We want a powered hand rehabilitation glove for people at home after a stroke or a hand injury. It moves the fingers when they can't, and we'll sell it as a complete set in a carrying case. Start with a left hand, size medium: palm 190 to 230 mm round, wrist 160 to 190 mm. It has to open the fingers straight and close them to a full fist, about 250° summed over a finger's joints, within about 5 seconds, on a limp or mildly stiff hand. The user picks which fingers move. They should manage a light ball, about 50 g a finger.

What's worn must stay under 250 g. Anything that isn't worn stands on a bedside table within 175 x 140 x 80 mm, and the hand needs at least 0.7 m of freedom from it. The full set weighs under 1.4 kg and packs into 350 x 300 x 120 mm, handle included. It runs 2.5 hours on a charge at a 10 W working draw. It charges at 5 V from a USB-C lead (plug moulding 12.35 x 6.5 mm), and takes the lead of our mirror glove: 3.5 mm plug, body up to 9 mm. The controls must wipe clean. The user can stop it at any moment, and if the power goes the fingers must be let go. It will get knocked off the table, so assume a 0.75 m fall.

We're planning 30,000 a year at a mid-range price, so cost matters but comfort comes first. We assemble and test in house. Around us are plastics and rubber moulders, machine and sheet-metal shops, board makers, foam and textile converters, sewing factories, printers and the usual catalogue suppliers.

**Design reasoning**

**What the hand asks for**

A 50 g share of a ball, about 95 mm from the knuckle, needs 0.05 × 9.81 × 0.095 = 0.047 N m. Opening is harder, because a stiff hand pulls shut. The drive must therefore push and pull, yield to the hand, and let go without power.

**Decisions**

1. **Air drive, with the machinery on the table.** Air yields, and the wearer's own joints stay the only pivots. A forearm pack would save the long hose, but pump and battery alone weigh 160 + 98 = 258 g, over the 250 g limit. So a ribbon of five tubes, about 0.85 m long, joins a table unit to the glove.

2. **One pump and valves, not five pumps.** Four more pumps add 640 g. Even with all 117 g of solenoid valves removed, the set would weigh 1.15 + 0.64 − 0.12 = 1.67 kg. One 8 L/min diaphragm pump serves all digits. Two three-way valves connect its outlet or its inlet to a common line, and a six-gang block has one valve per digit and one on the line's vent. All six are normally open, so loss of power vents every finger.

3. **Bellows on the backs of the fingers.** Flat bladders push but can't pull, whereas bellows do both. Fingers sit about 17 mm apart, which allows 16 mm bellows. The effective bore is 12.7 mm:
   - Closing: 0.1 MPa × 127 mm² = 12.7 N. On a lever of 12.25 mm above the cloth that is 0.155 N m, before the folds' own spring force. All five digits share this bore and lever.
   - Opening: 0.06 MPa × 127 mm² = 7.6 N. At about 22 mm from the wearer's joints that is 0.17 N m. The stretched folds leave an estimated 0.08 N m once the finger is straight.

4. **Short moulded groups, bonded into a tube.** One blow-moulded tube per digit would avoid 17 bonds, but its wall thins where it stretches into the crests, and its bore isn't sized. We mould 22 groups in TPU on cores, with a 0.6 mm wall. Hoop stress at the 120 kPa relief setting is 0.12 × 14.8 / (2 × 0.6) = 1.5 MPa. Each curled group ends in a 9.9 mm spigot, bonded over 7 mm into the next 10 mm neck. The last group is moulded shut. The price is 22 bonds, including those to the nipples, and a leak test.

5. **Fixing air tubes to cloth without needles near them.** PP cradles are sewn on like buttons and bar-tacked round their rails. The tested tube is laid in, and PP saddles snap over it, squeezing each neck by 0.2 to 0.3 mm. A keel under each curled group's neck stands in the cradle's slot, so the curl can't swing sideways.

6. **Keeping the thrust off the fingertip.** Stretch cloth alone would let the bellows push the pocket off. A 1 mm polyester cord along each side of the digit ties pocket to glove back, each taking half of 15.2 N at relief pressure. Long heels under the collars spread an estimated 9 N over 220 mm², about 41 kPa. Under them lie 2.5 mm neoprene pads, one for the four fingers and one for the thumb. At best a finger's heel then bears on 17 × 22 = 374 mm², at 24 kPa. The pad ends 2.5 mm short of the outer edge of the little finger's heel, which bears on about 13 × 22 = 286 mm², at 31 kPa. The controller must also let the pressure off after a short hold.

7. **A glove that opens flat.** A clenched hand can't be pushed into a closed glove. The palm band is 246 mm long and hooks on itself; a flap closes the cuff; a strap passes through the thumb's web and keeps the glove from riding up. The fingertip pockets, finger loops and thumb sleeve stay closed, so they are made to stretch.

8. **A hose that can be tugged.** The ribbon parts in a clamp, which webbing ties to the glove's back, so a tug bypasses the feed tubes. At the unit, five nozzles push into a silicone seal that holds them by friction. An off-centre key stops the plug going in upside down.

9. **A low table unit.** Base, band and top are ABS, 20, 38 and 11 mm high. Four screws from below draw base and top together and trap the band. A flat 1 mm polycarbonate panel covers thirteen touch keys; push buttons would leave gaps to clean.

10. **Heavy things in a fall.** The 98 g pack brings 0.098 × 9.81 × 0.75 = 0.72 J; at 300 N it must stop in 2.4 mm. Ribs in front and a barrier behind carry that into the walls. The pump sits in a rubber sleeve, with a buttressed wall 2 mm from its head.

11. **Energy and stopping.** Two 3,500 mAh cells in series hold 7.4 × 3.5 = 25.9 Wh. The power key switches the drive supply through a flip-flop, independently of the controller's program. Pulling the air plug also stops the pump, through a microswitch.

12. **A soft case.** A 2.5 mm ABS shell weighs about 0.56 kg. With unit and glove that is 1.41 kg before any insert. Pressed felt, 3 mm thick with a 2 mm insert, keeps the whole case near 0.3 kg.

**How the pieces are made**

- Shells, clamp, saddles, cradles, nipples and plug: injection moulded, because 30,000 sets repay the tools. They need draft, and barbs are parted along their axes so that they come free.
- Bellows: moulded on cores. The neck stretches to 14.8 / 10 = 1.48 times its bore as it is blown off, which calls for a soft TPU.
- Pump sleeve and socket seal: pressed in EPDM and silicone.
- Glove cloth, neoprene pads, panel, film and foam pad: die cut.
- Case halves and insert: hot-pressed felt.
- Bought: pump, valves, battery, tees, tubes, ribbon, connectors, touch springs, zip, net, feet and 26 screws.

**Air and wires inside the unit**

- The pressure tube arches to its valve and the suction tube passes outside it, both in wide bends against kinking.
- The seven sockets on the power board face up, and no two are alike.
- Only one ten-way lead crosses to the top, so the top can lie in front of the base during service.

**Order of assembly**

1. Sew cradles, pockets, loops and cords to the finger strips. Sew the neoprene pads to thumb sleeve and palm band, and sew these two and the wrist flap to the glove back, then the strips and their cords with the collars' cradles, and last the strap to the flap.
2. Bond each digit's tube and its nipple, test for leaks, lay it in, and snap on saddles and cap.
3. Sew the webbing to the clamp base, join the hoses, close the clamp, tack it to the back and push the feed tubes on.
4. Fit port board, pump, valves, socket and battery in the base, then the two long air tubes and the power board.
5. Screw the control board with its light mask into the top, and bond the panel. Set the band on the base, plug in the leads with the battery last, screw the top down and add the feet.
6. Sew handle and zip to the case, glue in its insert, sew on the hinge and lid, and pack.

For service, four screws open the unit, and the pump comes out on two more. The bridge over the battery reaches 1.5 mm under the power board, so that board comes off before the battery.

**Check against the brief**

| Target | Verdict |
|---|---|
| Palm 190 to 230 mm, wrist 160 to 190 mm | Met: band for 180 to 240 mm, cuff for 155 to 195 mm |
| Full fist, 250° | Missed: an estimated 195° on a limp finger at 100 kPa |
| Opening straight | To be tested; not for a strongly spastic hand |
| 50 g a finger | To be tested: 0.155 N m gross against 0.047 |
| Opening or closing in 5 s | To be tested: folds hold 127 mm² × 419 mm = 53 mL, plus hoses |
| Choice of fingers | Met: one valve per digit |
| Worn mass, 250 g | To be weighed; estimate 180 g |
| Set, 1.4 kg | To be weighed; estimate 670 + 180 + 300 = 1,150 g |
| Table unit, 175 x 140 x 80 mm | Met: about 155 x 127 x 70 mm, and 136 mm deep with the plug's grip |
| Freedom, 0.7 m | Met: about 0.85 m |
| Packed size, 350 x 300 x 120 mm | Met: about 308 x 264 x 102 mm |
| 2.5 h at 10 W | To be tested: 25.9 / 10 = 2.6 h with new cells; ageing uses up the margin, so the pack needs larger cells, and the base room for them |
| USB-C and mirror leads | Both plugs fit: a 12.9 x 7.1 mm window with 0.5 mm corners, and a round one of 9.5 mm. A 12.6 x 6.8 mm slot with round ends would catch a moulding's square corners by 1.2 mm. Charging isn't shown: from 5 V the 7.4 V pack needs a step-up charger, still to be worked out on the power board |
| Wipe-clean controls | Met: one flat panel |
| Stop and release | Two ways to stop; release time to be tested |
| 0.75 m fall | To be tested; the pack's 0.3 mm of play doesn't brake it, and whether ribs and walls give the full 2.4 mm must first be worked out |
| Mid-range price | Not costed: pieces, tools and assembly must be priced at 30,000 a year |

The weakest spot is the little finger's bellows: we estimate that it squirms sideways at 130 kPa, close to the 120 kPa relief setting. The stiff folds that give even that margin cost opening torque and the last 55° of the fist. For the full 250° the folds must be made softer before release, and the saddles shorter and closer together, so that the folds squirm later than now. How soft, how short and how close has to be worked out together, since each changes the others. Squirm, and collapse under suction, must then be tested.

Heel pressure on the skin also needs wearing trials. Without pads it would be 41 kPa, about ten times what closes capillaries, and after a stroke the hand may not feel it. The heels lie too close together for a soft pad alone to spread that enough: 24 kPa is still about six times, and the little finger's 31 kPa nearly eight. That is why the controller must let the pressure off after a short hold, whose length those trials must set. Before release the fingers' pad must also reach 5 mm further out under the little finger's heel.

The model doesn't have the softer folds, the shorter, closer saddles, the wider pad and the larger cells yet, nor does it show the step-up charger or the controller's timed release.

design.py (build123d, millimetres) builds the pieces and their assembly, and ends with product, the parts list, where each made piece names the folder of its shop programs. Part 1 of 3:

FILE: design.py
"""Pneumatic hand rehabilitation glove with its pump unit, packed in the open carrying case."""
import itertools
import math

from build123d import *


DRAFT, LEAST_DRAFT = 1, 0.6
FOOTED = (Align.CENTER, Align.CENTER, Align.MIN)
X, Y, Z = Vector(1, 0, 0), Vector(0, 1, 0), Vector(0, 0, 1)
CORNERS = ((-1, -1), (1, -1), (1, 1), (-1, 1))

# Case
CASE_W, CASE_L, CASE_R, CASE_WALL, CASE_ROUND = 228, 304, 44, 3, 12
SHELL_H, LID_H, LID_OPEN = 60, 30, 142
ZIP_T, ZIP_H, ZIP_LAP, ZIP_PITCH, HINGE_L = 1, 6, 7, 2.4, 186
SLIDER, SLIDER_Y = (10, 13, 1.2), 94
HINGE_X, HINGE_Z, HINGE_T, HINGE_LAP = CASE_W / 2 + 2 * ZIP_T, SHELL_H + ZIP_H, 1.5, 12
INSERT_T, DECK_Z, DECK_ROUND, INSERT_RIM = 2, 50, 4, 3.5
FLOOR_Z = CASE_WALL + INSERT_T
GRIP_NOTCH = (204, 56)
GLOVE_POCKET = (-101, -146.5, 108.7, -9.5)
MESH_L, MESH_CELL, MESH_DEPTH = 156, 7, 14
HANDLE_W, HANDLE_SPAN, HANDLE_Z = 20, 70, 40
HANDLE_RISE, HANDLE_R, HANDLE_FOOT_R, HANDLE_SLOPE = 27, 16, 3, 55  # the rise is the room for four fingers between webbing and wall
WEBBING = 2

# Pump unit, from the middle of its underside
UNIT_W, UNIT_D, UNIT_R, BOW_LONG, BOW_SHORT = 154, 125, 24, 6, 5
BASE_H, BAND_H, TOP_H = 20, 38, 11
TOP_Z, UNIT_H = BASE_H + BAND_H, BASE_H + BAND_H + TOP_H
WALL, TOP_WALL, BULGE, BASE_LEAN, LIP_H, SKIN = 2.2, 2.5, 0.8, 8, 2.2, 1
PANEL_T, PANEL_INSET, FILM_T, DECK_T = 1, 2.5, 0.15, 2
DECK_UNDER = UNIT_H - PANEL_T - DECK_T
FOOT_D, FOOT_H, FOOT_SUNK = 10, 2, 0.8
FEET = [(x, y) for x in (-46, 46) for y in (-44, 44)]
UNIT_AT = Pos(0, 66, FLOOR_Z + FOOT_H - FOOT_SUNK)
PILLARS, PILLAR_H, PILLAR_SEAT = [(x, y) for x in (-64, 64) for y in (-39.5, 39.5)], 52, 2.5
RIB = 1.3
BOSS_SMALL, BOSS_LARGE = (4.8, 1.8), (6.2, 2.4)  # outside and pilot, for screws of 2.2 and 2.9

# Lamps and touch keys under the panel
DISPLAY_X, DIGIT_Y = -31.3, 31.5
DIGITS = [DISPLAY_X + d for d in (-18.4, -6.4, 6.4, 18.4)]
SEGMENT, DOT = (3.8, 1.4), 2.6
SEGMENTS = [(0, 5.4, 0), (3.6, 2.7, 90), (3.6, -2.7, 90), (0, -5.4, 0), (-3.6, -2.7, 90), (-3.6, 2.7, 90), (0, 0, 0)]
SEGMENT_LAMPS = [(d + x, DIGIT_Y + y, turn) for d in DIGITS for x, y, turn in SEGMENTS]
COLON_LAMPS = [(DISPLAY_X, DIGIT_Y + y, 90) for y in (-2.3, 2.3)]
CHARGE_LAMPS = [(-53.8 + 3.8 * k, 43, 90) for k in range(5)]
MODE_LAMPS = [(DISPLAY_X + 12.4 * k, 16.4, 0) for k in (-1, 0, 1)]
LEVEL_R, LEVEL_Y, LEVEL_STEP = 76, 5.5, 4.4
LEVEL_LAMPS = [(DISPLAY_X + LEVEL_R * math.sin(math.radians(a)), LEVEL_Y + LEVEL_R * (1 - math.cos(math.radians(a))), a) for a in (LEVEL_STEP * (k - 3.5) for k in range(8))]
STATUS_LAMP = (-13.8, -4.3, 0)
BAR_LAMPS, DOT_LAMPS = SEGMENT_LAMPS + COLON_LAMPS + LEVEL_LAMPS, CHARGE_LAMPS + [STATUS_LAMP]
ICON = 4
POWER_KEY, POWER_KEY_D, KEY_D, TIP_KEY_D = (DISPLAY_X, -12.6), 13, 10, 5.5
SET_KEYS = [(DISPLAY_X + x, y) for x, y in ((-25.2, -28), (-9, -33.3), (9, -33.3), (25.2, -28))]
PALM_KEYS = [(11.5 + 15.2 * k, -29.8) for k in range(3)]
TIP_KEYS = [(62.6, -6.2), (55, 21), (37.3, 33.3), (21.6, 29.6), (7.6, 21)]
KEYS = [(POWER_KEY, POWER_KEY_D), *((k, KEY_D) for k in SET_KEYS + PALM_KEYS), *((k, TIP_KEY_D) for k in TIP_KEYS)]
SPRING_WIRE, SPRING_FREE, SPRING_TAIL, TAIL_HOLE = 0.4, 9, 3, 0.7
MASK, MASK_AT, MASK_T, MASK_PEGS = (53, 53), (DISPLAY_X, 19.8), 5, [(-53, -2), (-9, 43)]

# Boards
BOARD_T, BOARD_HOLE = 1.6, 2.4
CONTROL_Z, CONTROL_BOX, CONTROL_NOTCH = DECK_UNDER - MASK_T - BOARD_T, (-63, -41, 68, 48), (58, 34.5)
CONTROL_SCREWS = [(-58.5, -16), (0.5, 43), (52, 40), (56, -22), (0, -15)]
POWER_Z, POWER_BOX = 38, (-30, -55, 50, 3)
POWER_AT = Pos(0, POWER_BOX[1] + POWER_BOX[3], POWER_Z) * Rot(0, 0, 180)  # it stands on posts in the base, its sockets upward
POWER_SCREWS, POST_PILOT = [(27, -19), (27, -38.5), (-37, -23), (-40, -51)], 7
PORT_Z, PORT_BOX, PORT_SCREWS = 7.8, (59, -23, 72, 24), [(65.5, -19.5), (65.5, 20.5)]
USB_X, USB_Y, JACK_X, JACK_Y = PORT_BOX[2] + 1.2, 1.5, PORT_BOX[2] + 2, -11.5
USB_MOUTH, JACK_BORE, JACK_WINDOW = (8.94, 3.26), 3.6, 9.5  # USB Type-C receptacle; jack for a 3.5 mm plug with a body of up to 9
USB_Z, JACK_Z = PORT_Z + BOARD_T + USB_MOUTH[1] / 2, PORT_Z + BOARD_T + 2.5
# JST series: pitch, length over the pins, width and height. PH bears 2 A, XH 3 A.
CONNECTORS, PLUG_CAP = {"PH": (2, 3.9, 4.5, 6), "XH": (2.5, 4.9, 5.75, 7)}, 2
# series, count of pins, x and y on the board; no two are alike
POWER_HEADERS = {"battery": ("XH", 3, -22.5, -51), "port": ("PH", 4, -11, -51), "block": ("PH", 7, 41.5, -51), "pump": ("XH", 2, -15, -34), "valves": ("PH", 5, 42.5, -21), "switch": ("PH", 2, -14, -0.5), "link": ("PH", 10, 10, -0.5)}
CONTROL_HEADER, PORT_HEADER = ("PH", 10, -10, 8), ("PH", 4, 65.5, 12.5)

# Air circuit
TUBE_D, TUBE_BORE, BARB_D, BARB_L, AIR_BORE, LINK_L, TEE_HALF = 5, 3, 3.6, 6, 2, 14, 3
AIR_Z = 11
PUMP_Y, PUMP_Z, PUMP_X, HEAD_D, HEAD_L, MOTOR_D, MOTOR_L = 32, 23, -14, 34, 24, 28, 38
NOZZLE_Y, NOZZLE_Z = (PUMP_Y - 7, PUMP_Y + 7), PUMP_Z + 8
PUMP_TEE_X = PUMP_X - LINK_L - TEE_HALF
SLEEVE_X, SLEEVE_L, SLEEVE_T, EAR_REACH, EAR_Z = 24, 24, 3, 21, 11
SHOULDER_D, SHOULDER_L = 4.5, 2.5
PUMP_PLAY, PUMP_STOP, SLOTS_X = 2, (23, 28, 14), 0
BLOCK_X, BLOCK_Y, BLOCK_D, BLOCK_TOP, VALVE_PITCH, COIL = (-33, 36), -3, 16, 18, 10, (9, 12, 16)
VENT_X, TAP_X, SENSOR = 3 * VALVE_PITCH, -28.5, (7, 7, 3.5)
TAP_Z = POWER_Z - SENSOR[2] - LINK_L
PLATE_T, PLATE_SCREWS = 2, [(-37.5, -10.5), (-20, 9.5), (12, 9.5)]
LINE_TEE_X = BLOCK_X[0] - LINK_L - TEE_HALF
VALVE_W, VALVE_H, VALVE_L, VALVE_HEAD = 13, 14, 20, 7
VALVE_Y = TEE_HALF + LINK_L
PRESSURE_WAY, SUCTION_WAY = [(-43, 21, 53), (-56, 16, 40)], [(-55, 32, 32), (-64, 8, 34), (-58, -13, 39)]
BATTERY, BATTERY_AT, PAD, PAD_SQUEEZED = (19, 68, 37), (47.5, -19.5), (8, 10, 3), 2
BATTERY_PLAY, BATTERY_STOP_Z, FRONT_STOPS, BARRIER_X, STRUT_X = 0.3, 36, (43, 50), (40, 55), 53.5
STRAP_Y, STRAP_W, STRAP_REACH, STRAP_FOOT_Z = -29, 12, 15.5, 19
NOZZLE_PITCH, NOZZLE_D, NOZZLE_L, GRIP, FINS = 8, 3.6, 9.5, (16, 45, 11), 6
NOZZLE_STEM, NOZZLE_HEAD = 3.3, 3
PLUG_BORE, PINS_MEET = 1.3, -12
PLUG_KEY, PLUG_KEY_Y = (1.4, 1.6), 1.5 * NOZZLE_PITCH  # width and height of the rib that lets the plug in one way only
SOCKET_Y, SOCKET, SOCKET_FACE, SEAL, SEAL_LIP = -57, (48.8, 10.6, 12), 1.6, (38, 7), 5.2
SOCKET_EAR, SOCKET_EAR_Z, SOCKET_EAR_T, SOCKET_LID_T = (31, 5), 3.6, 2, 1.6
SEAL_BORE, SEAL_MOUTH, SPIGOT_BARB, SPIGOT_STEM = 3, (3.9, 4), 3.9, 3.5
SWITCH, SWITCH_X, SWITCH_TAG, PLUNGER_D, PLUNGER_OUT = (2.7, 6.5, 8.2), 21.7, 3.5, 1.4, 1.3

# Glove. Each saddle's frame: x along the bellows, z away from the cloth.
BELLOWS_D, NECK_D, BELLOWS_WALL, NECK_LAP = 16, 11.2, 0.6, 7
BOND_LINE = 0.05  # all round a spigot, in the neck's cored bore
SPIGOT_D, SPIGOT_BORE, SPIGOT_KEY = NECK_D - 2 * (BELLOWS_WALL + BOND_LINE), 7.5, 1.8
PISTON_D = 12.7  # the folds' effective bore
CURL, LITTLE_CURL, CURL_R, TIP_FOLDS_L = 45, 60, 24, 16
FOLDS = {0: 5, CURL: 5, LITTLE_CURL: 6}  # by the group's curl
MORE_CURL, TIP_CURL = 5, 45  # how far a fist bends a curled group, and the straight one, from rest
SADDLE_L, SADDLE_H, SADDLE_TAPER, FLUTES = 8, 10, 0.98, 17
NECK_SQUEEZE = 0.3  # how far a saddle presses its neck into the cradle
KEEL, KEEL_PLAY = (1.2, 1.7), 0.2  # thickness and height of the fin under a curled group's neck
CAP = [(10, 0.94), (13, 0.8)]  # along the tip cap's nose: x, and the section's size
CRADLE_W, CRADLE_TOP, CRADLE_LEDGE, CRADLE_FLOOR, CRADLE_WELL, CRADLE_BAR, CATCH = NECK_D - 0.2, -3, 1.8, 2.2, (5, 7.6), (1.2, 13.2), 0.5
EYES, EYE_D = (2.6, 4.4), 1.4  # pitch and size of the sewing eyes, four as in a button
KNIT, LOOP, POCKET_T, FINGER_W = 1.5, 2, 1, 16.5
SOLE_L, SOLE_W, SOLE_WING, TONGUE_W = 14, 16, 6.5, 9
HEEL_L, HEEL_W, HEEL_R, HEEL_RIB, HEEL_RIB_Y, HEEL_RIB_TOP = 26, 14, 6, 1.1, 2.2, -4
TACK = (3, 0.3)  # width and depth of the bed for a bar tack on a sole's rail
PANEL_R, ROOT_LAP = 4.5, 9
CLOTH_UNDER = SADDLE_H + 2 * KNIT
# inside width and depth as it lies empty, and reach behind the last saddle and beyond the cap's middle. Unstretched girths: finger 47, little finger 43, thumb 56, a sixth under the digits'
POCKETS = {"finger": (17, 9, 4, 16), "little": (16.5, 7.5, 3, 8), "thumb": (21, 9.5, 4, 12)}
TIP_REACH, ZIGZAG = 18, (2, 3, 9)  # the strip's round end beyond the cap's middle; width, pitch and count of the stitches along a pocket
POCKET_R, POCKET_END_R, SEAM, END_SEAM, FINGER_LOOP_L, STAY_D = 5, 6, 6, 4, 10, 1
GLOVE_Z = FLOOR_Z + BELLOWS_D / 2 + 2 * (CURL_R + SADDLE_L / 2 / math.tan(math.radians(CURL / 2)))
BACK_Z = GLOVE_Z - CLOTH_UNDER - LOOP
# collar x, y; its heading, dip and roll; the curl of each group of folds; extension past straight
LONG_FINGER = (CURL, CURL, CURL, CURL, 0)
DIGIT = {"thumb": (46, -118, -39, 0, 6, (CURL, CURL, 0), 16, "thumb"), "index": (66.5, -85, 0, 0, -6, LONG_FINGER, 15, "finger"), "middle": (67.5, -68, 1, 0, 0, LONG_FINGER, 17, "finger"),
         "ring": (68, -51, 3, 0, 6, LONG_FINGER, 16, "finger"), "little": (58.5, -35, 9, -14, 13, (LITTLE_CURL, LITTLE_CURL, LITTLE_CURL, 0), 17, "little")}
FEED_D, FEED_BORE, FEED_BARB, FEED_BARB_L, FLANGE = 7, 4.5, 5.2, 8, (12.6, 1.2)
CLAMP, CLAMP_WALL, CLAMP_PITCH, CLAMP_SCREW_Y = (37, 65, 13), 1.6, 10, 27.5
CLAMP_AT = Pos(-1.5, -66, GLOVE_Z + 0.5) * Rot(0, 0, -5)
JOINER_FLANGE = (8, 2)
CLAMP_EYES = [(x, CLAMP_PITCH * (k - 1.5)) for x in (4.5, 8.5) for k in range(4)]  # in the clamp's floor, between the tubes
RIBBON_PITCH = 5.2
# the coil's middle line, and the heading of the ribbon's width
RIBBON = [(-72, -58, 85, 86), (-88, -61, 82, 88), (-99, -68, 72, 72), (-97, -80, 55, 55), (-85, -95, 36, 58), (-67, -110, 22, 68), (-44, -121, 13, 80), (-24, -125, 14, 80), (-11, -129, 28, 58),
          (-9, -129, 49, 32), (-12, -120, 66, 14), (-15, -100, 71, 9), (-20, -75, 70.5, 17), (-31, -51, 70.5, 32), (-50, -31, 72, 52), (-69, -23, 71, 64), (-83, -26, 58, 58), (-86, -34, 38, 55),
          (-77, -42, 18, 62), (-55, -49, 9, 75), (-20, -56, 8, 85), (8, -58, 11, 88), (19, -58, 24, 88), (8, -57, 37, 88), (-20, -53, 41, 82), (-45, -47, 44, 72), (-62, -44, 46, 60), (-72, -48, 39, 46),
          (-70, -60, 33, 34), (-62, -77, 33, 36), (-50, -93, 33, 50), (-35, -107, 33, 56), (-24, -112, 40, 44), (-20, -105, 48, 20), (-17, -88, 49.5, 2), (-18, -66, 48.5, 14)]
PLUG_TURN, PLUG_X, PLUG_Y, PLUG_Z = 135, -45, -26, 55.5
PLUG_AT = Pos(PLUG_X, PLUG_Y, PLUG_Z) * Rot(0, 0, PLUG_TURN)

# Cloth: the flat face with corners (x, y) or (x, y, radius), then flaps {edge: [(inner radius, angle, straight length), ...]}; a negative angle rolls down,
# two more numbers round the corners of a flap's end, a third draws the second corner in, and a fourth narrows the last run from both sides.
SIDE_R, SIDE_RETURN = 4, 12
CUFF_X, CUFF_Y, CUFF_R, CUFF_RETURN = (-20, 2), (-110, -40), 2, 64
# The wing of the back that rises with the little finger's collar: from the crease to the collar, reach beyond it, both sides, and the shape of the end
WING, WING_R = (19, 13, 4, 36, (2, 8, 22)), 4
DART, WING_DART = 1, 17  # the cut beside the wing: width and length
LOBE_AT, LOBE_R = (33, -120), 14  # the back's rounded edge over the ball of the thumb
HOOK, HOOK_T, HOOK_X, HOOK_END = (21, 14), 1, 18, 2  # hook tape under strap, flap and palm band
FLAP_W, FLAP_LAP, FLAP_L, FLAP_PALM = 20, 30, 68, 36  # FLAP_PALM: how far it reaches over the heel of the palm
FLAP_R = CUFF_R + HOOK_T / 2
FLAP_AT = Pos(sum(CUFF_X) / 2, CUFF_Y[1], BACK_Z - 2 * (LOOP + FLAP_R))
FLAP = ([(-FLAP_W / 2, -FLAP_L, 7), (FLAP_PALM, -FLAP_L, 12), (FLAP_PALM, -FLAP_L / 3, 12), (FLAP_W / 2, -SEAM), (FLAP_W / 2, 0), (-FLAP_W / 2, 0)], {4: [(FLAP_R, 180, FLAP_LAP)]})
ELASTIC_W, PALM_BAND_L, PALM_BAND_R, PALM_BAND_ENDS = 20, 76, 1.5, (74, 78)
PALM_BAND_AT = Pos(59, -59, BACK_Z - KNIT) * Rot(0, 0, 7)
PALM_BAND = ([(x * ELASTIC_W / 2, y * PALM_BAND_L / 2) for x, y in CORNERS], {0: [(PALM_BAND_R, -180, PALM_BAND_ENDS[0], 5, 5)], 2: [(PALM_BAND_R + (KNIT + HOOK_T) / 2, -180, PALM_BAND_ENDS[1], 5, 5)]})
# Pads between the hand and the collars' heels: the fingers' from above, and the thumb's from the middle of its sleeve
HEEL_PAD_T = 2.5
HEEL_PAD = [(36, -89.5, 6), (64, -95.5, 4), (64, -27, 4), (29, -32, 6), (29, -48, 6)]
THUMB_PAD = [(-22, -10, 5), (3, -10, 3), (3, 10, 3), (-22, 10, 5)]
THUMB_SLEEVE_X, THUMB_SLEEVE_L, THUMB_SLEEVE_R = -8, 28, 2.5
THUMB_SLEEVE = ([(x * ELASTIC_W / 2, y * THUMB_SLEEVE_L / 2) for x, y in CORNERS], {k: [(THUMB_SLEEVE_R, 180, (THUMB_SLEEVE_L - DART) / 2)] for k in (0, 2)})
STRAP_AT, STRAP_L, STRAP_B, STRAP_TAB, STRAP_R, STRAP_PALM = Pos(35, -95, GLOVE_Z + 6) * Rot(0, 0, -22), 58, 27, 22, 9.5, 98
STRAP_DROP = STRAP_AT.position.Z - FLAP_AT.position.Z
STRAP = ([(0, -STRAP_TAB / 2, 9), (27, -STRAP_TAB / 2), (34, -STRAP_B / 2), (STRAP_L, -STRAP_B / 2), (STRAP_L, STRAP_B / 2), (32, STRAP_B / 2), (25, STRAP_TAB / 2), (0, STRAP_TAB / 2, 9)],
         {3: [(STRAP_R, -90, STRAP_DROP - 2 * STRAP_R), (STRAP_R, -90, STRAP_PALM, 8, 8, 0, (STRAP_B - ELASTIC_W) / 2)]})
STRAP_SEAMS, STITCH, BINDING = (31, 55), (0.5, 0.4), (2.5, 66)
TAB_W, TAB_L, TAB_SEWN, TAB_R, TAB_SLOPE = 38, 11, 12, 2, 45  # the webbing that ties the clamp to the back
TAB_AT = CLAMP_AT * Pos(0, 0, -CLAMP[2] / 2 - KNIT)
TAB_RUN = (TAB_AT.position.Z - BACK_Z - LOOP - (2 * TAB_R + KNIT) * (1 - math.cos(math.radians(TAB_SLOPE)))) / math.sin(math.radians(TAB_SLOPE))
CLAMP_TAB = ([((1 + x) * TAB_L / 2, y * TAB_W / 2) for x, y in CORNERS], {1: [(TAB_R, -TAB_SLOPE, TAB_RUN), (TAB_R, TAB_SLOPE, TAB_SEWN)]})
HANDLE_LEG = (HANDLE_RISE - (HANDLE_R + HANDLE_FOOT_R + WEBBING) * (1 - math.cos(math.radians(HANDLE_SLOPE)))) / math.sin(math.radians(HANDLE_SLOPE))
HANDLE = ([(x * HANDLE_W / 2, y * HANDLE_SPAN / 2) for x, y in CORNERS], {k: [(HANDLE_R, -HANDLE_SLOPE, HANDLE_LEG), (HANDLE_FOOT_R, HANDLE_SLOPE, 1.5 * HANDLE_W)] for k in (0, 2)})
HINGE = ([(-HINGE_LAP, -HINGE_L / 2), (0, -HINGE_L / 2), (0, HINGE_L / 2), (-HINGE_LAP, HINGE_L / 2)], {1: [(CASE_WALL + 2 * ZIP_T, -LID_OPEN, HINGE_LAP)]})


def plan(grow=0.0):
    """The unit's outline, with bowed sides and round corners, grown all round."""
    a, b, r = math.radians(BOW_LONG), math.radians(BOW_SHORT), UNIT_R + grow
    cx = UNIT_W / 2 - UNIT_R - (UNIT_D / 2 - UNIT_R) * math.tan(b / 2)
    cy = UNIT_D / 2 - UNIT_R - cx * math.tan(a / 2)
    p, q = (cx + r * math.cos(b), cy + r * math.sin(b)), (cx + r * math.sin(a), cy + r * math.cos(a))
    with BuildSketch() as outline:
        with BuildLine():
            for s in (1, -1):
                RadiusArc((s * p[0], -s * p[1]), (s * p[0], s * p[1]), -(cy / math.sin(b) + r))
                RadiusArc((s * p[0], s * p[1]), (s * q[0], s * q[1]), -r)
                RadiusArc((s * q[0], s * q[1]), (-s * q[0], s * q[1]), -(cx / math.sin(a) + r))
                RadiusArc((-s * q[0], s * q[1]), (-s * p[0], s * p[1]), -r)
        make_face()
    return outline.sketch


def rounded(corners):
    """A polygon whose corners may carry a radius."""
    with BuildSketch() as outline:
        Polygon(*[c[:2] for c in corners], align=None)
        for c in corners:
            if len(c) == 3:
                fillet(outline.vertices().sort_by_distance((c[0], c[1], 0))[0], c[2])
    return outline.sketch


def flap_end(wide, length, first=0, second=0, slant=0, waist=0):
    """The corners of a flap's run beyond its root, along its edge and out from it."""
    far = [(x, length, r) if r else (x, length) for x, r in ((waist, first), (wide - waist - slant, second))]
    return [(waist, 2 * waist), *far, (wide - waist, 2 * waist)] if waist else far


def cloth(pattern, thick):
    """A cut piece of cloth as it lies: a flat face on z = 0, and flaps that roll away from its edges."""
    corners, flaps = pattern
    with BuildPart() as piece:
        extrude(rounded(corners), thick, dir=Z)
        for edge, runs in flaps.items():
            a, b = Vector(corners[edge][:2]), Vector(corners[(edge + 1) % len(corners)][:2])
            at, wide = Plane((a + b) / 2 + Z * thick / 2, x_dir=b - a, z_dir=(b - a).cross(Z)).location, (b - a).length
            for radius, angle, length, *end in runs:
                r = math.copysign(radius + thick / 2, angle)
                with BuildSketch(at):
                    Rectangle(wide, thick)
                revolve(axis=Axis((at * Pos(0, r, 0)).position, (a - b) * angle), revolution_arc=abs(angle))
                at = at * Pos(0, r, 0) * Rot(-angle, 0, 0) * Pos(0, -r, 0)
                extrude(at * Plane.XZ.location * Pos(-wide / 2, 0) * rounded([(0, 0), (wide, 0), *flap_end(wide, length, *end)[::-1]]), thick / 2, both=True)
                at = at * Pos(0, 0, length)
    return piece.part


def barb(at, way, d=BARB_D, stem=TUBE_BORE, length=BARB_L):
    """A solid hose barb that stands on a point."""
    with BuildPart() as spigot:
        with BuildSketch(Plane.XZ):
            Polygon((0, 0), (stem / 2, 0), (stem / 2, length / 2), (d / 2, length / 2), (stem / 2 - 0.05, length), (0, length), align=None)
        revolve(axis=Axis.Z)
    return Plane(at, z_dir=way) * spigot.part


def rod(d, start, end):
    """A round bar or bore between two points."""
    start, end = Vector(start), Vector(end)
    return Solid.make_cylinder(d / 2, (end - start).length, Plane(start, z_dir=end - start))


def boss(at, foot, tip, size):
    """A drafted screw boss along z, its pilot hole cored to the foot."""
    high, (outside, pilot) = abs(tip - foot), size
    lean = high * math.tan(math.radians(LEAST_DRAFT))
    with BuildPart() as post:
        Cone(outside / 2 + lean, outside / 2, high, align=FOOTED)
        Cone(pilot / 2 - lean, pilot / 2, high, align=FOOTED, mode=Mode.SUBTRACT)
        with Locations((0, 0, high - 0.3)):
            Cone(pilot / 2, pilot / 2 + 0.3, 0.3, align=FOOTED, mode=Mode.SUBTRACT)
    return Plane((*at, foot), z_dir=Z * (tip - foot)) * post.part


def curve(points, ends=None):
    """A smooth line through points, with its headings at the two ends."""
    points = [Vector(p) for p in points]
    runs = [0, *itertools.accumulate((b - a).length for a, b in zip(points, points[1:]))]
    return Edge.make_spline(points, ends, parameters=runs, scale=False)


def hose(d, bore, start, out, end, into, via=(), straight=(BARB_L, BARB_L)):
    """A tube as it lies: straight on the barbs at both ends, and a pair of arcs from each point to the next."""
    start, end = Vector(start), Vector(end)
    points = [start + out * straight[0], *map(Vector, via), end - into * straight[1]]
    line = curve(points, (out, into))
    ways = [out, *(line.tangent_at(p) for p in points[1:-1]), into]
    path = [Edge.make_line(start, points[0])]
    for a, b, u, v in zip(points, points[1:], ways, ways[1:]):
        along, square = (b - a).dot(u + v), (b - a).dot(b - a)
        middle = (a + b + (u - v) * square / (along + math.sqrt(along**2 + 2 * (1 - u.dot(v)) * square))) / 2
        path += [Edge.make_tangent_arc(a, u, middle), Edge.make_tangent_arc(b, -v, middle)]
    path = Wire(path + [Edge.make_line(points[-1], end)])
    walls = [Solid.sweep(Plane(start, z_dir=out) * Face(Wire.make_circle(size / 2)), path).faces() for size in (d, bore)]
    rim = lambda wall, p: wall.filter_by(GeomType.PLANE).sort_by_distance(p)[0].outer_wire()
    ends = [Face(rim(walls[0], p), [rim(walls[1], p)]) for p in (start, end)]
    with BuildPart() as tube:
        add(Solid(Shell([f for wall in walls for f in wall if f.geom_type != GeomType.PLANE] + ends)), clean=False)
    return tube.part


# ---------------------------------------------------------------- case


def case_plan(inset=0.0):
    with BuildSketch() as outline:
        RectangleRounded(CASE_W - 2 * inset, CASE_L - 2 * inset, CASE_R - inset)
    return outline.sketch


def case_form(high, inset=0.0):
    """The body that a case half encloses, less an inset."""
    with BuildPart() as form:
        with BuildSketch(Plane.XY.offset(inset)):
            add(case_plan(inset))
        extrude(amount=high - inset)
        fillet(form.edges().group_by(Axis.Z)[0], CASE_ROUND - inset)
    return form.part


def case_half(high):
    with BuildPart() as half:
        add(case_form(high))
        add(case_form(high + 1, CASE_WALL), mode=Mode.SUBTRACT)
    return half.part


def make_case_shell():
    return case_half(SHELL_H)


def make_case_lid():
    return case_half(LID_H)


def insert_form(under=0.0, margin=20):
    """A slab with the pockets for unit and glove; its top is the insert's face, or lies so far under it."""
    with BuildPart() as form:
        Box(CASE_W + margin, CASE_L + margin, DECK_Z - under, align=FOOTED)
        with BuildSketch(Plane.XY.offset(FLOOR_Z - under)) as pocket:
            with Locations((0, UNIT_AT.position.Y)):
                add(plan(BULGE + 0.3 + under))
                RectangleRounded(GRIP_NOTCH[0] + 2 * under, GRIP_NOTCH[1] + 2 * under, 14 + under)
            fillet([v for v in pocket.vertices() if abs(abs(v.Y - UNIT_AT.position.Y) - GRIP_NOTCH[1] / 2 - under) < 0.01 and abs(v.X) < UNIT_W / 2 + 5], 8 - under)
        extrude(amount=DECK_Z, mode=Mode.SUBTRACT)
        fillet(form.faces().filter_by(Plane.XY).sort_by(Axis.Z)[1].edges(), 4 + under)
        with BuildSketch(Plane.XY.offset(FLOOR_Z - under)):
            x0, y0, x1, y1 = GLOVE_POCKET
            add(rounded([(x0 - under, y0 - under, CASE_R - 6 + under), (x1 + under, y0 - under, CASE_R - 5 + under), (x1 + under, y1 + under, 16 + under), (x0 - under, y1 + under, 24 + under)]))
        extrude(amount=DECK_Z, mode=Mode.SUBTRACT)
        fillet(form.faces().filter_by(Plane.XY).group_by(Axis.Z)[1].sort_by(Axis.Y)[0].edges(), CASE_ROUND + under)
        fillet([e for w in form.faces().sort_by(Axis.Z)[-1].inner_wires() for e in w.edges()], DECK_ROUND - under)
    return form.part


def make_case_insert():
    with BuildPart() as insert:
        add(insert_form())
        extrude(case_plan(CASE_WALL) - case_plan(CASE_WALL + INSERT_T), DECK_Z + INSERT_RIM)
        add(insert_form(INSERT_T, 30), mode=Mode.SUBTRACT)
        extrude(case_plan(CASE_WALL), SHELL_H, mode=Mode.INTERSECT)
    return insert.part


def make_zip(start, stops=False):
    """One side of the coil zip, round a rim at z = 0; it ends so far from the middle of the hinge."""
    x, y, r = CASE_W / 2, CASE_L / 2, CASE_R
    with BuildLine() as rim:
        FilletPolyline((x, start), (x, y), (-x, y), (-x, -y), (x, -y), (x, -start), radius=r)
    way = rim.wire()
    count = 2 * round(way.length / ZIP_PITCH / 2) * 2
    stations = [(way @ (k / count), (way % (k / count)).cross(Z)) for k in range(count + 1)]
    teeth = [p + out * (ZIP_T + 0.4 + 0.4 * (-1) ** k) for k, (p, out) in enumerate(stations)]
    with BuildPart() as zipper:
        with BuildSketch(Plane.XY.offset(-ZIP_LAP)):
            RectangleRounded(CASE_W + 2 * ZIP_T, CASE_L + 2 * ZIP_T, r + ZIP_T)
            RectangleRounded(CASE_W, CASE_L, r, mode=Mode.SUBTRACT)
            with Locations((x, 0)):
                Rectangle(20, 2 * start, mode=Mode.SUBTRACT)
        extrude(amount=ZIP_LAP + ZIP_H - 3)
        extrude(Pos(0, 0, ZIP_H - 3) * Face(Wire.make_polygon(teeth + [p - out * 0.4 for p, out in stations[::-4]])), 2.9, dir=Z)
        if stops:
            with Locations([(x + ZIP_T, s * (start - 0.55), ZIP_H - 3) for s in (-1, 1)]):
                Box(3.6, 2, 4, align=FOOTED)  # the sliders' end stops
    return zipper.part


def make_zip_slider():
    """Its bell-shaped plate lies on the coil, nose toward +y; flanges and keel close round it, and the pull hangs below"""
    wide, long, thick = SLIDER
    side = [(3.7, 0), (3.7, 0.3 * long), (wide / 2, 0.7 * long, 4), (0.3 * wide, long, 2)]
    flange, keel = [(2.5, 0), (2.5, -3.05), (2.05, -3.05), (2.05, -4.2), (3.7, -4.2), (3.7, 0)], [(0.15, 0), (0.15, -3.05), (0.9, -3.05), (0.9, -5)]
    with BuildPart() as slider:
        extrude(rounded(side + [(-c[0], *c[1:]) for c in side[::-1]]), thick, dir=Z)
        fillet(slider.faces().sort_by(Axis.Z)[-1].edges(), 0.4)
        with BuildSketch(Plane.XZ):
            for s in (-1, 1):
                Polygon(*[(s * x, z) for x, z in flange[::s]], align=None)
            Polygon(*keel[::-1], *[(-x, z) for x, z in keel], align=None)
        extrude(amount=-0.7 * long)
        with BuildSketch(Plane.YZ):
            with Locations((4.5, -15.5)):
                RectangleRounded(7, 22, 3)
            with Locations((4.5, -22)):
                Circle(1.8, mode=Mode.SUBTRACT)
        extrude(amount=thick / 2, both=True)
    return slider.part


def make_hinge_strip():
    return cloth(HINGE, HINGE_T)


def make_handle():
    return cloth(HANDLE, WEBBING)


def make_mesh_pocket():
    far = CASE_L / 2 - CASE_WALL
    with BuildSketch() as outline:
        add(rounded([(CASE_WALL - CASE_W / 2, far - MESH_L), (CASE_W / 2 - CASE_WALL, far - MESH_L), (CASE_W / 2 - CASE_WALL, far, CASE_R - CASE_WALL), (CASE_WALL - CASE_W / 2, far, CASE_R - CASE_WALL)]))
    cell = RegularPolygon(MESH_CELL / 2 - 0.7, 6, major_radius=False).wire()
    places = [Pos(0, far - MESH_L / 2) * p for p in HexLocations(MESH_CELL / 2, 35, 20).local_locations]
    cells = [p * cell for p in places if math.hypot(max(abs(p.position.X) - CASE_W / 2 + CASE_R, 0), max(p.position.Y - CASE_L / 2 + CASE_R, 0)) < CASE_R - 9]
    with BuildPart() as net:
        extrude(Face(outline.face().outer_wire(), cells), 0.8, dir=Z, clean=False)
    return net.part


# ---------------------------------------------------------------- pump unit


def rib(x0, y0, x1, y1, top):
    """A drafted rib on the base's floor."""
    with BuildPart() as web:
        with BuildSketch(Plane.XY.offset(top)):
            with Locations(((x0 + x1) / 2, (y0 + y1) / 2)):
                Rectangle(abs(x1 - x0) or RIB, abs(y1 - y0) or RIB)
        extrude(amount=WALL - 0.2 - top, taper=-LEAST_DRAFT)
    return web.part


def port_windows(reach=20):
    """The openings for air plug, charging lead and mirror glove, each as a bar that runs out through the wall."""
    with BuildPart() as bars:
        with BuildSketch(Plane.XZ.offset(-SOCKET_Y - 1)):
            with Locations((0, AIR_Z)):
                RectangleRounded(GRIP[1] + 0.8, GRIP[2] + 0.8, 3.4)
            with Locations((-PLUG_KEY_Y, AIR_Z + GRIP[2] / 2)):
                RectangleRounded(PLUG_KEY[0] + 1, 2 * PLUG_KEY[1] + 0.6, 0.4)  # the way for the plug's key
        extrude(amount=reach)
        with BuildSketch(Plane.YZ.offset(PORT_BOX[2] - 1)):
            with Locations((USB_Y, USB_Z)):
                RectangleRounded(12.9, 7.1, 0.5)  # room for a USB Type-C plug's overmould of 12.35 x 6.5, square corners included
            with Locations((JACK_Y, JACK_Z)):
                Circle(JACK_WINDOW / 2)
        extrude(amount=reach)
    return bars.part


def battery_stops():
    """They take the pack's 300 N in a fall, edge on and into the walls: two ribs in front, and behind it a barrier against the motor with its strut"""
    reach = BATTERY[1] / 2 + BATTERY_PLAY + BATTERY_STOP_Z * math.tan(math.radians(LEAST_DRAFT))
    front, back = BATTERY_AT[1] - reach, BATTERY_AT[1] + reach + RIB / 2
    with BuildPart() as room:
        extrude(Pos(0, 0, BASE_H - 1) * plan(-SKIN), 1 - BASE_H, taper=BASE_LEAN)
        extrude(Pos(0, 0, BASE_H - 1) * plan(-WALL - 0.1), BATTERY_STOP_Z, taper=DRAFT)
    with BuildPart() as stops:
        add([rib(x, -UNIT_D / 2, x, front, BATTERY_STOP_Z) for x in FRONT_STOPS] + [rib(BARRIER_X[0], back, BARRIER_X[1], back, BATTERY_STOP_Z), rib(STRUT_X, back + 0.2, STRUT_X, UNIT_D / 2, BATTERY_STOP_Z)])
        with BuildSketch(Plane.YZ.offset(STRUT_X)):
            Polygon((back + 4, BATTERY_STOP_Z + 1), (UNIT_D / 2, BASE_H - 6), (UNIT_D / 2, BATTERY_STOP_Z + 1), align=None)
        extrude(amount=RIB, both=True, mode=Mode.SUBTRACT)
        add(room.part, mode=Mode.INTERSECT)
    return stops.part


def pump_stop():
    """A wall on three buttresses, clear of the pump's head: in a fall it keeps the pump from sliding out of its sleeve. The relief valves hang between the buttresses"""
    (long, wide, high), x = PUMP_STOP, PUMP_X - PUMP_PLAY - RIB / 2
    buttresses = [rib(x - long, y, x, y, high) for y in (PUMP_Y - wide / 2, PUMP_Y, PUMP_Y + wide / 2)]
    return [rib(x, PUMP_Y - wide / 2 - RIB, x, PUMP_Y + wide / 2 + RIB, high), *buttresses]


def make_base():
    bx, bw = BATTERY_AT[0], BATTERY[0] / 2 + 0.85
    with BuildPart() as base:
        extrude(Pos(0, 0, BASE_H) * plan(0.2), -BASE_H, taper=BASE_LEAN)
        fillet(base.edges().group_by(Axis.Z)[0], 3.5)
        extrude(Pos(0, 0, BASE_H) * plan(-SKIN - 0.1), LIP_H - 0.1)
        extrude(Pos(0, 0, BASE_H) * plan(-WALL), LIP_H, mode=Mode.SUBTRACT)
        extrude(Pos(0, 0, BASE_H) * plan(-WALL), WALL - BASE_H, taper=BASE_LEAN, mode=Mode.SUBTRACT)
        chamfer(base.faces().filter_by(Plane.XY).sort_by(Axis.Z)[1].edges(), 0.8)
        add(port_windows(), mode=Mode.SUBTRACT)
        # pillars, bosses, cradles and ribs
        with Locations([(*p, WALL) for p in PILLARS]):
            Cone(4.7, 4.15, PILLAR_H - WALL, align=FOOTED)
        with Locations(PILLARS):
            Cone(3.5, 2.95, PILLAR_H - PILLAR_SEAT, align=FOOTED, mode=Mode.SUBTRACT)
            Cylinder(1.6, PILLAR_H, align=FOOTED, mode=Mode.SUBTRACT)
        with Locations([(*p, WALL) for p in POWER_SCREWS]):
            Cone(3.6, BOSS_SMALL[0] / 2, POWER_Z - WALL, align=FOOTED)
        with Locations(POWER_SCREWS):
            Cone(2.3, 1.4, POWER_Z - POST_PILOT - 1.5, align=FOOTED, mode=Mode.SUBTRACT)
        with Locations([Plane((*p, POWER_Z), z_dir=-Z) for p in POWER_SCREWS]):
            Cone(BOSS_SMALL[1] / 2, BOSS_SMALL[1] / 2 - 0.07, POST_PILOT, align=FOOTED, mode=Mode.SUBTRACT)
            Cone(BOSS_SMALL[1] / 2 + 0.3, BOSS_SMALL[1] / 2 - 0.1, 0.4, align=FOOTED, mode=Mode.SUBTRACT)
        add(battery_stops())
        add(pump_stop())
        add([boss(p, WALL, PORT_Z, BOSS_SMALL) for p in PORT_SCREWS] + [boss(p, WALL, BLOCK_TOP, BOSS_SMALL) for p in PLATE_SCREWS]
            + [boss(p, WALL, AIR_Z + SOCKET_EAR_Z, BOSS_SMALL) for p in socket_screws()]
            + [boss(p, WALL, STRAP_FOOT_Z, BOSS_LARGE) for p in strap_screws()] + [boss(p, WALL, EAR_Z, BOSS_LARGE) for p in pump_screws()])
        add([rib(bx - bw, y, bx - bw, y + 8, 8) for y in (-46, -22)] + [rib(bx + bw, -20, bx + bw, 10, 7)]
            + [rib(-14, BLOCK_Y + s * (BLOCK_D / 2 + 0.8), 6, BLOCK_Y + s * (BLOCK_D / 2 + 0.8), 6) for s in (-1, 1)] + [rib(BLOCK_X[0] - 0.8, -5, BLOCK_X[0] - 0.8, 3, 6), rib(BLOCK_X[1] + 1, -8, BLOCK_X[1] + 1, 2, 6)])
        add([rib(x, y + 1.5, x, y + 9.5, AIR_Z + 2) for x, y in socket_screws()])  # they take the push on the plug
        add([rib(SLEEVE_X + s * 8, PUMP_Y - 12, SLEEVE_X + s * 8, PUMP_Y + 12, EAR_Z - 1) for s in (-1, 1)])
        add(rod(MOTOR_D + 2 * SLEEVE_T, (0, PUMP_Y, PUMP_Z), (40, PUMP_Y, PUMP_Z)), mode=Mode.SUBTRACT)
        cradles = [BLOCK_Y + s * (VALVE_Y + y) for s in (-1, 1) for y in (12, 20)]
        add([rib(LINE_TEE_X - 10, y, LINE_TEE_X + 8.3, y, AIR_Z + 1) for y in cradles])
        with Locations([(LINE_TEE_X, y, AIR_Z - VALVE_H / 2) for y in cradles]):
            Box(VALVE_W + 0.2, 3, VALVE_H, align=FOOTED, mode=Mode.SUBTRACT)
        with Locations(FEET):
            Cylinder(FOOT_D / 2 + 0.3, FOOT_SUNK, align=FOOTED, mode=Mode.SUBTRACT)
        with BuildSketch():
            with Locations((SLOTS_X, PUMP_Y)):
                with GridLocations(4, 1, 7, 1):
                    SlotOverall(20, 1.6, rotation=90)  # the pump breathes through these
        extrude(amount=WALL, mode=Mode.SUBTRACT)
    return base.part


def socket_screws():
    return [(s * SOCKET_EAR[0], SOCKET_Y + SOCKET_EAR[1]) for s in (-1, 1)]


def strap_screws():
    return [(BATTERY_AT[0] + s * STRAP_REACH, STRAP_Y) for s in (-1, 1)]


def pump_screws():
    return [(SLEEVE_X, PUMP_Y + s * EAR_REACH) for s in (-1, 1)]


def make_band():
    """The barrelled middle ring, rebated at both rims for the lips of base and top."""
    with BuildPart() as ring:
        loft([Pos(0, 0, BAND_H * k / 4) * plan(BULGE * swell) for k, swell in enumerate((0, 0.65, 1))])
        extrude(plan(0.2 - WALL), BAND_H / 2, taper=0.8, mode=Mode.SUBTRACT)
        extrude(plan(0.05 - SKIN), LIP_H, taper=1.5, mode=Mode.SUBTRACT)
        mirror(about=Plane.XY.offset(BAND_H / 2))
    return ring.part


def lamp_windows(grow=0.0):
    """Digits, colon, level dashes, charge dots and mode lamps."""
    with BuildSketch() as windows:
        with Locations([Pos(x, y) * Rot(0, 0, turn) for x, y, turn in BAR_LAMPS]):
            Rectangle(SEGMENT[0] + 2 * grow, SEGMENT[1] + 2 * grow)
        with Locations([lamp[:2] for lamp in DOT_LAMPS]):
            Circle(DOT / 2 + grow)
        with Locations([lamp[:2] for lamp in MODE_LAMPS]):
            Circle(ICON / 2 + grow)
    return windows.sketch


def make_top_shell():
    under = DECK_UNDER - TOP_Z
    with BuildPart() as top:
        extrude(plan(), TOP_H, taper=4)
        fillet(top.edges().group_by(Axis.Z)[-1], 1.4)
        extrude(plan(-SKIN - 0.1), 0.1 - LIP_H)
        extrude(plan(-TOP_WALL), -LIP_H, mode=Mode.SUBTRACT)
        extrude(plan(-TOP_WALL), under, taper=4, mode=Mode.SUBTRACT)
        extrude(Pos(0, 0, TOP_H) * plan(0.15 - PANEL_INSET), -PANEL_T, mode=Mode.SUBTRACT)
        # posts for the pillars and the control board
        add([boss(p, under, PILLAR_H - TOP_Z, BOSS_LARGE) for p in PILLARS] + [boss(p, under, -TOP_Z + CONTROL_Z + BOARD_T, BOSS_SMALL) for p in CONTROL_SCREWS])
        add([rod(BOSS_SMALL[1], (*p, under), (*p, under + 0.6)) for p in CONTROL_SCREWS], mode=Mode.SUBTRACT)
        with BuildSketch(Plane.XY.offset(under)):
            add(lamp_windows())
            for at, d in KEYS:
                with Locations(at):
                    Circle(d / 2 + 0.3)
        extrude(amount=DECK_T, mode=Mode.SUBTRACT)
    return top.part


def make_face_panel():
    with BuildPart() as panel:
        extrude(plan(-PANEL_INSET), PANEL_T)
    return panel.part


def make_peel_film():
    with BuildPart() as film:
        with BuildSketch():
            add(plan(-PANEL_INSET - 0.3))
            with Locations((65, 52)):
                SlotOverall(11, 4, rotation=48)
        extrude(amount=FILM_T)
    return film.part


def make_light_mask():
    """A well for each lamp, between board and deck"""
    with BuildPart() as mask:
        with BuildSketch(Plane.XY.offset(MASK_T - 2)):
            with Locations(MASK_AT):
                RectangleRounded(*MASK, 2)
            with Locations(POWER_KEY):
                Circle(POWER_KEY_D / 2 + 1, mode=Mode.SUBTRACT)
        extrude(amount=2)
        extrude(lamp_windows(1), MASK_T - 2, dir=Z)
        add([rod(3.4, (*p, 0), (*p, MASK_T - 2)) for p in MASK_PEGS] + [rod(2, (*p, -BOARD_T), (*p, 0)) for p in MASK_PEGS])
        extrude(Pos(0, 0, MASK_T) * lamp_windows(), -MASK_T, taper=LEAST_DRAFT, mode=Mode.SUBTRACT)
    return mask.part


def make_spring(d):
    """A plated touch spring, pressed by 2 mm against the panel; its tail is soldered through the board."""
    with BuildPart() as spring:
        with BuildSketch():
            Circle(d / 2)
            Circle(d / 2 - SPRING_WIRE, mode=Mode.SUBTRACT)
        extrude(amount=MASK_T + DECK_T)
        add(rod(SPRING_WIRE, (0, 0.1 - d / 2, SPRING_WIRE), (0, 0.1 - d / 2, -SPRING_TAIL)))
    return spring.part


def control_board_shape():
    """Corners, and holes (x, y, d)."""
    (x0, y0, x1, y1), (nx, ny) = CONTROL_BOX, CONTROL_NOTCH
    corners = [(-nx, y0), (nx, y0), (nx, -ny), (x1, -ny), (x1, ny), (nx, ny), (nx, y1), (-nx, y1), (-nx, ny), (x0, ny), (x0, -ny), (-nx, -ny)]
    return corners, [(*p, BOARD_HOLE) for p in CONTROL_SCREWS] + [(*p, 2.2) for p in MASK_PEGS]


def on_power_board(x, y):
    """Where a point of the unit lies on the power board."""
    return -x, POWER_AT.position.Y - y


def power_board_shape():
    x0, y0, x1, y1 = POWER_BOX
    return [(x0, y0), (x1, y0), (x1, y1), (x0, y1)], [(*on_power_board(*p), BOARD_HOLE) for p in POWER_SCREWS]


def port_board_shape():
    x0, y0, x1, y1 = PORT_BOX
    return [(x0, y0), (x1, y0), (x1, y1), (x0, y1)], [(*p, BOARD_HOLE) for p in PORT_SCREWS]


def board(corners, holes):
    with BuildPart() as laminate:
        with BuildSketch() as outline:
            Polygon(*corners, align=None)
            fillet(outline.vertices(), 1)
            for x, y, d in holes:
                with Locations((x, y)):
                    Circle(d / 2, mode=Mode.SUBTRACT)
        extrude(amount=BOARD_T)
    return laminate.part

def make_control_board():
    corners, holes = control_board_shape()
    return board(corners, holes + [(x, y - d / 2, TAIL_HOLE) for (x, y), d in KEYS])


def make_power_board():
    return board(*power_board_shape())


def make_port_board():
    corners, holes = port_board_shape()
    return board(corners, holes + [(JACK_X - x, JACK_Y, 1.5) for x in (3.5, 10.5)])  # the jack's locating pegs


def connector_size(series, pins):
    pitch, ends, wide, high = CONNECTORS[series]
    return pitch * (pins - 1) + ends, wide, high


def make_header(series, pins):
    """JST socket, its key slot in the front wall."""
    long, wide, high = connector_size(series, pins)
    with BuildPart() as header:
        Box(long, wide, high, align=FOOTED)
        with Locations((0, 0, 1.5)):
            Box(long - 1, wide - 1, high, align=FOOTED, mode=Mode.SUBTRACT)
        with Locations((0, -wide / 2, 2)):
            Box(long - 4.4, 2, high, align=FOOTED, mode=Mode.SUBTRACT)
    return header.part


def make_lead_plug(series, pins):
    long, wide, high = connector_size(series, pins)
    with BuildPart() as plug:
        with Locations((0, 0, 1.5)):
            Box(long - 1, wide - 1, high - 1.5, align=FOOTED)
        with Locations((0, 0.5 - wide / 2, 2.2)):
            Box(long - 4.6, 1, high - 2.2, align=FOOTED)
        with Locations((0, 0, high)):
            Box(long, wide, PLUG_CAP, align=FOOTED)
    return plug.part


def make_usb_socket():
    """Its mouth lies on x = 0."""
    with BuildPart() as socket:
        with BuildSketch(Plane.YZ):
            with Locations((0, USB_MOUTH[1] / 2)):
                RectangleRounded(*USB_MOUTH, 1.3)
        extrude(amount=-6.8)
        with BuildSketch(Plane.YZ):
            with Locations((0, USB_MOUTH[1] / 2)):
                SlotOverall(8.34, 2.56)  # USB Type-C
                Rectangle(6.69, 0.7, mode=Mode.SUBTRACT)
        extrude(amount=-6.2, mode=Mode.SUBTRACT)
    return socket.part


def make_mirror_jack():
    with BuildPart() as jack:
        with Locations((-2 - 5.8, 0)):
            Box(11.6, 6, 5, align=FOOTED)
        add(rod(4.9, (-2, 0, 2.5), (0, 0, 2.5)))
        add(rod(JACK_BORE, (-13, 0, 2.5), (0, 0, 2.5)), mode=Mode.SUBTRACT)
    return jack.part


def make_pressure_sensor():
    with BuildPart() as sensor:
        Box(*SENSOR, align=FOOTED)
        add(barb(Z * SENSOR[2], Z))
        add(rod(1.2, Z * 1.5, Z * 12), mode=Mode.SUBTRACT)
    return sensor.part


def make_pump():
    """Its axis is x, the head's face on x = 0; outlet in front, inlet behind."""
    back = HEAD_L + MOTOR_L
    with BuildPart() as pump:
        add([rod(HEAD_D, (0, 0, 0), X * HEAD_L), rod(MOTOR_D, X * HEAD_L, X * back)])
        chamfer(pump.edges().filter_by(GeomType.CIRCLE).group_by(Axis.X)[0] + pump.edges().filter_by(GeomType.CIRCLE).group_by(Axis.X)[-1], 1)
        add(rod(10, X * back, X * (back + 2.5)))
        with Locations([(back + 1.5, s * 9, 0) for s in (-1, 1)]):
            Box(3, 0.6, 2.8)
        for y in NOZZLE_Y:
            at = Vector(0, y - PUMP_Y, NOZZLE_Z - PUMP_Z)
            add(barb(at, -X))
            add(rod(AIR_BORE, at + X * 4, at - X * 10), mode=Mode.SUBTRACT)
    return pump.part


def make_pump_sleeve():
    """Stretched by 4% over the motor; its ears are screwed to the base"""
    with BuildPart() as sleeve:
        Cylinder(MOTOR_D / 2 + SLEEVE_T, SLEEVE_L, rotation=(0, 90, 0))
        with BuildSketch(Plane.XY.offset(EAR_Z - PUMP_Z)):
            RectangleRounded(13, 2 * EAR_REACH + 8, 4)
            with GridLocations(1, 2 * EAR_REACH, 1, 2):
                Circle(SHOULDER_D / 2, mode=Mode.SUBTRACT)
        extrude(amount=SLEEVE_T)
        Cylinder(0.96 * MOTOR_D / 2, SLEEVE_L, rotation=(0, 90, 0), mode=Mode.SUBTRACT)
    return sleeve.part


def make_washer_screw():
    """Its shoulder seats on the boss, and its head squeezes the sleeve's ear by a sixth"""
    with BuildPart() as screw:
        add([rod(3, (0, 0, 0), -Z * 10), rod(SHOULDER_D, (0, 0, 0), -Z * SHOULDER_L), rod(7, (0, 0, 0), Z * 0.7), rod(5.2, Z * 0.7, Z * 2.4)])
        fillet(screw.edges().sort_by(Axis.Z)[-1], 1)
        with Locations((0, 0, 2.4)):
            Box(3, 0.7, 2.4, mode=Mode.SUBTRACT)
            Box(0.7, 3, 2.4, mode=Mode.SUBTRACT)
    return screw.part


def make_valve_block():
    """A terminal strip on top joins their common lead."""
    gangs = [*row(VALVE_PITCH), VENT_X]
    front = BLOCK_Y - BLOCK_D / 2
    with BuildPart() as block:
        with Locations((sum(BLOCK_X) / 2, BLOCK_Y, WALL)):
            Box(BLOCK_X[1] - BLOCK_X[0], BLOCK_D, BLOCK_TOP - WALL, align=FOOTED)
        with Locations([(x, BLOCK_Y, BLOCK_TOP) for x in gangs]):
            Box(*COIL, align=FOOTED)
        with Locations((VALVE_PITCH / 2, BLOCK_Y + 3, BLOCK_TOP + COIL[2])):
            Box(5 * VALVE_PITCH + COIL[0], 6, 1, align=FOOTED)
        add([barb((x, front, AIR_Z), -Y) for x in row(VALVE_PITCH)] + [barb((BLOCK_X[0], BLOCK_Y, AIR_Z), -X), barb((TAP_X, BLOCK_Y, TAP_Z), Z)])
        add(rod(TUBE_D, (TAP_X, BLOCK_Y, BLOCK_TOP), (TAP_X, BLOCK_Y, TAP_Z)))
        add(rod(AIR_BORE, (VENT_X, front, AIR_Z), (VENT_X, front + 4, AIR_Z)), mode=Mode.SUBTRACT)
        add([rod(AIR_BORE, (x, BLOCK_Y, AIR_Z), (x, front - 10, AIR_Z)) for x in row(VALVE_PITCH)] + [rod(AIR_BORE, (TAP_X, BLOCK_Y, AIR_Z), (TAP_X, BLOCK_Y, TAP_Z + 10))]
            + [rod(AIR_BORE, (BLOCK_X[0] - 10, BLOCK_Y, AIR_Z), (BLOCK_X[0] + 2, BLOCK_Y, AIR_Z)), rod(4, (BLOCK_X[0] + 2, BLOCK_Y, AIR_Z), (BLOCK_X[1] - 1.5, BLOCK_Y, AIR_Z))], mode=Mode.SUBTRACT)
    return block.part


def make_valve_plate():
    """A frame that holds the manifold down, and a bar that keeps both direction valves in their cradles"""
    front, back, right = BLOCK_Y - BLOCK_D / 2 - 3.5, BLOCK_Y + BLOCK_D / 2, BLOCK_X[1] + 1.6
    left, bar, reach = LINE_TEE_X - 6, LINE_TEE_X + 6, VALVE_Y + VALVE_HEAD + 5
    with BuildPart() as plate:
        with BuildSketch():
            add(rounded([(left, BLOCK_Y - reach, 2), (bar, BLOCK_Y - reach, 2), (bar, front, 2), (right, front, 2), (right, back + 0.8, 2), (16, back + 0.8, 1), (16, back + 8, 3), (-24, back + 8, 3),
                         (-24, back + 2, 1), (bar, back + 2, 2), (bar, BLOCK_Y + reach, 2), (left, BLOCK_Y + reach, 2)]))
            with Locations((sum(BLOCK_X) / 2, BLOCK_Y)):
                RectangleRounded(BLOCK_X[1] - BLOCK_X[0] - 2.2, COIL[1] + 0.5, 0.5, mode=Mode.SUBTRACT)
            with Locations(PLATE_SCREWS):
                Circle(BOARD_HOLE / 2, mode=Mode.SUBTRACT)
            with Locations([(LINE_TEE_X, BLOCK_Y + s * (VALVE_Y + 4)) for s in (-1, 1)]):
                Circle(TUBE_D / 2 + 0.7, mode=Mode.SUBTRACT)
        extrude(amount=PLATE_T)
        with BuildSketch(Plane.XY.offset(PLATE_T)):
            with Locations((0, front + 1.5)):
                Rectangle(62, RIB)
            with Locations((left + 1.4, BLOCK_Y)):
                Rectangle(RIB, 2 * reach - 6)
        extrude(amount=3, taper=DRAFT)
    return plate.part


def make_direction_valve():
    """Line port toward -y from the origin, pump port on top, vent at the back."""
    with BuildPart() as valve:
        add([rod(10, (0, 0, 0), Y * VALVE_HEAD), rod(5, Y * 4, (0, 4, 5.5)), rod(3, Y * VALVE_HEAD, Y * (VALVE_HEAD + VALVE_L + 3))])
        with Locations((0, VALVE_HEAD + VALVE_L / 2)):
            Box(VALVE_W, VALVE_L, VALVE_H)
        add([barb((0, 0, 0), -Y), barb((0, 4, 5.5), Z)])
        add([rod(AIR_BORE, Y * 5.5, -Y * 10), rod(AIR_BORE - 0.2, Y * 4, (0, 4, 15)), rod(1.5, Y * 24, Y * 40)], mode=Mode.SUBTRACT)
    return valve.part


def make_relief_valve():
    with BuildPart() as valve:
        add(rod(9, (0, 0, 0), -Z * 9))
        chamfer(valve.edges().filter_by(GeomType.CIRCLE), 0.8)
        add(barb((0, 0, 0), Z))
        add([rod(AIR_BORE, -Z * 3, Z * 10), rod(AIR_BORE, -Z * 6, -Z * 10)], mode=Mode.SUBTRACT)
    return valve.part


def make_tee():
    """Run along x, branch toward -z."""
    with BuildPart() as tee:
        Box(2 * TEE_HALF, 5, 2 * TEE_HALF)
        add([barb(way * TEE_HALF, way) for way in (X, -X, -Z)])
        add([rod(AIR_BORE, X * 10, -X * 10), rod(AIR_BORE - 0.2, (0, 0, 0), -Z * 10)], mode=Mode.SUBTRACT)
    return tee.part


def make_link_tube():
    with BuildPart() as tube:
        with BuildSketch():
            Circle(TUBE_D / 2)
            Circle(TUBE_BORE / 2, mode=Mode.SUBTRACT)
        extrude(amount=LINK_L)
    return tube.part


def make_pressure_tube():
    """From the top of the outlet's tee, in an arch too wide to kink, down to the blow valve."""
    return hose(TUBE_D, TUBE_BORE, (PUMP_TEE_X, NOZZLE_Y[0], NOZZLE_Z + TEE_HALF), Z, (LINE_TEE_X, BLOCK_Y + VALVE_Y + 4, AIR_Z + 5.5), -Z, PRESSURE_WAY)


def make_suction_tube():
    """It passes outside the pressure tube; its bends, over three diameters in radius, stay open under vacuum."""
    return hose(TUBE_D, TUBE_BORE, (PUMP_TEE_X - TEE_HALF, NOZZLE_Y[1], NOZZLE_Z), -X, (LINE_TEE_X, BLOCK_Y - VALVE_Y - 4, AIR_Z + 5.5), -Z, SUCTION_WAY)


def make_finger_tube(k):
    """From the block to the socket, k places from the middle; the middle one bows up by its slack."""
    start, end = Vector(k * VALVE_PITCH, BLOCK_Y - BLOCK_D / 2), Vector(k * NOZZLE_PITCH, SOCKET_Y + SOCKET[1] + SOCKET_LID_T)
    return hose(TUBE_D, TUBE_BORE, start, -Y, end, -Y, [] if k else [(start + end) / 2 + Z * 2])


def make_battery():
    """Two 18650 cells, one above the other, sleeved with their protection board."""
    with BuildPart() as pack:
        with BuildSketch(Plane.XZ):
            with Locations((0, BATTERY[2] / 2)):
                RectangleRounded(BATTERY[0], BATTERY[2], 7)
        extrude(amount=BATTERY[1] / 2, both=True)
    return pack.part


def battery_room():
    """The arch under the battery plate, as corners with their radii."""
    high, half = WALL + BATTERY[2] + PAD_SQUEEZED - STRAP_FOOT_Z, BATTERY[0] / 2 + 0.15
    foot = half + high * math.tan(math.radians(1.5))
    return [(-foot, 0), (-half, high, 2), (half, high, 2), (foot, 0)]


def make_battery_plate():
    """A bridge over the pack"""
    *_, (half, high, _), (foot, _) = battery_room()
    reach = STRAP_REACH + 3.5
    side = [(reach, 0), (reach, PLATE_T), (foot + PLATE_T, PLATE_T, 0.5), (half + PLATE_T, high + PLATE_T, 4)]
    with BuildPart() as plate:
        with BuildSketch(Plane.XZ):
            add(rounded(side + [(-c[0], *c[1:]) for c in side[::-1]] + battery_room()))
        extrude(amount=STRAP_W, both=True)
        with BuildSketch():
            RectangleRounded(2 * reach, STRAP_W, 3)
            with GridLocations(2 * STRAP_REACH, 1, 2, 1):
                Circle(1.55, mode=Mode.SUBTRACT)
        extrude(amount=high + PLATE_T, taper=DRAFT, mode=Mode.INTERSECT)
    return plate.part


def make_battery_pad():
    """Foam under the bridge, squeezed by a third; it takes up the pack's scatter"""
    with BuildPart() as pad:
        with BuildSketch():
            RectangleRounded(*PAD[:2], 1)
        extrude(amount=PAD[2])
    return pad.part
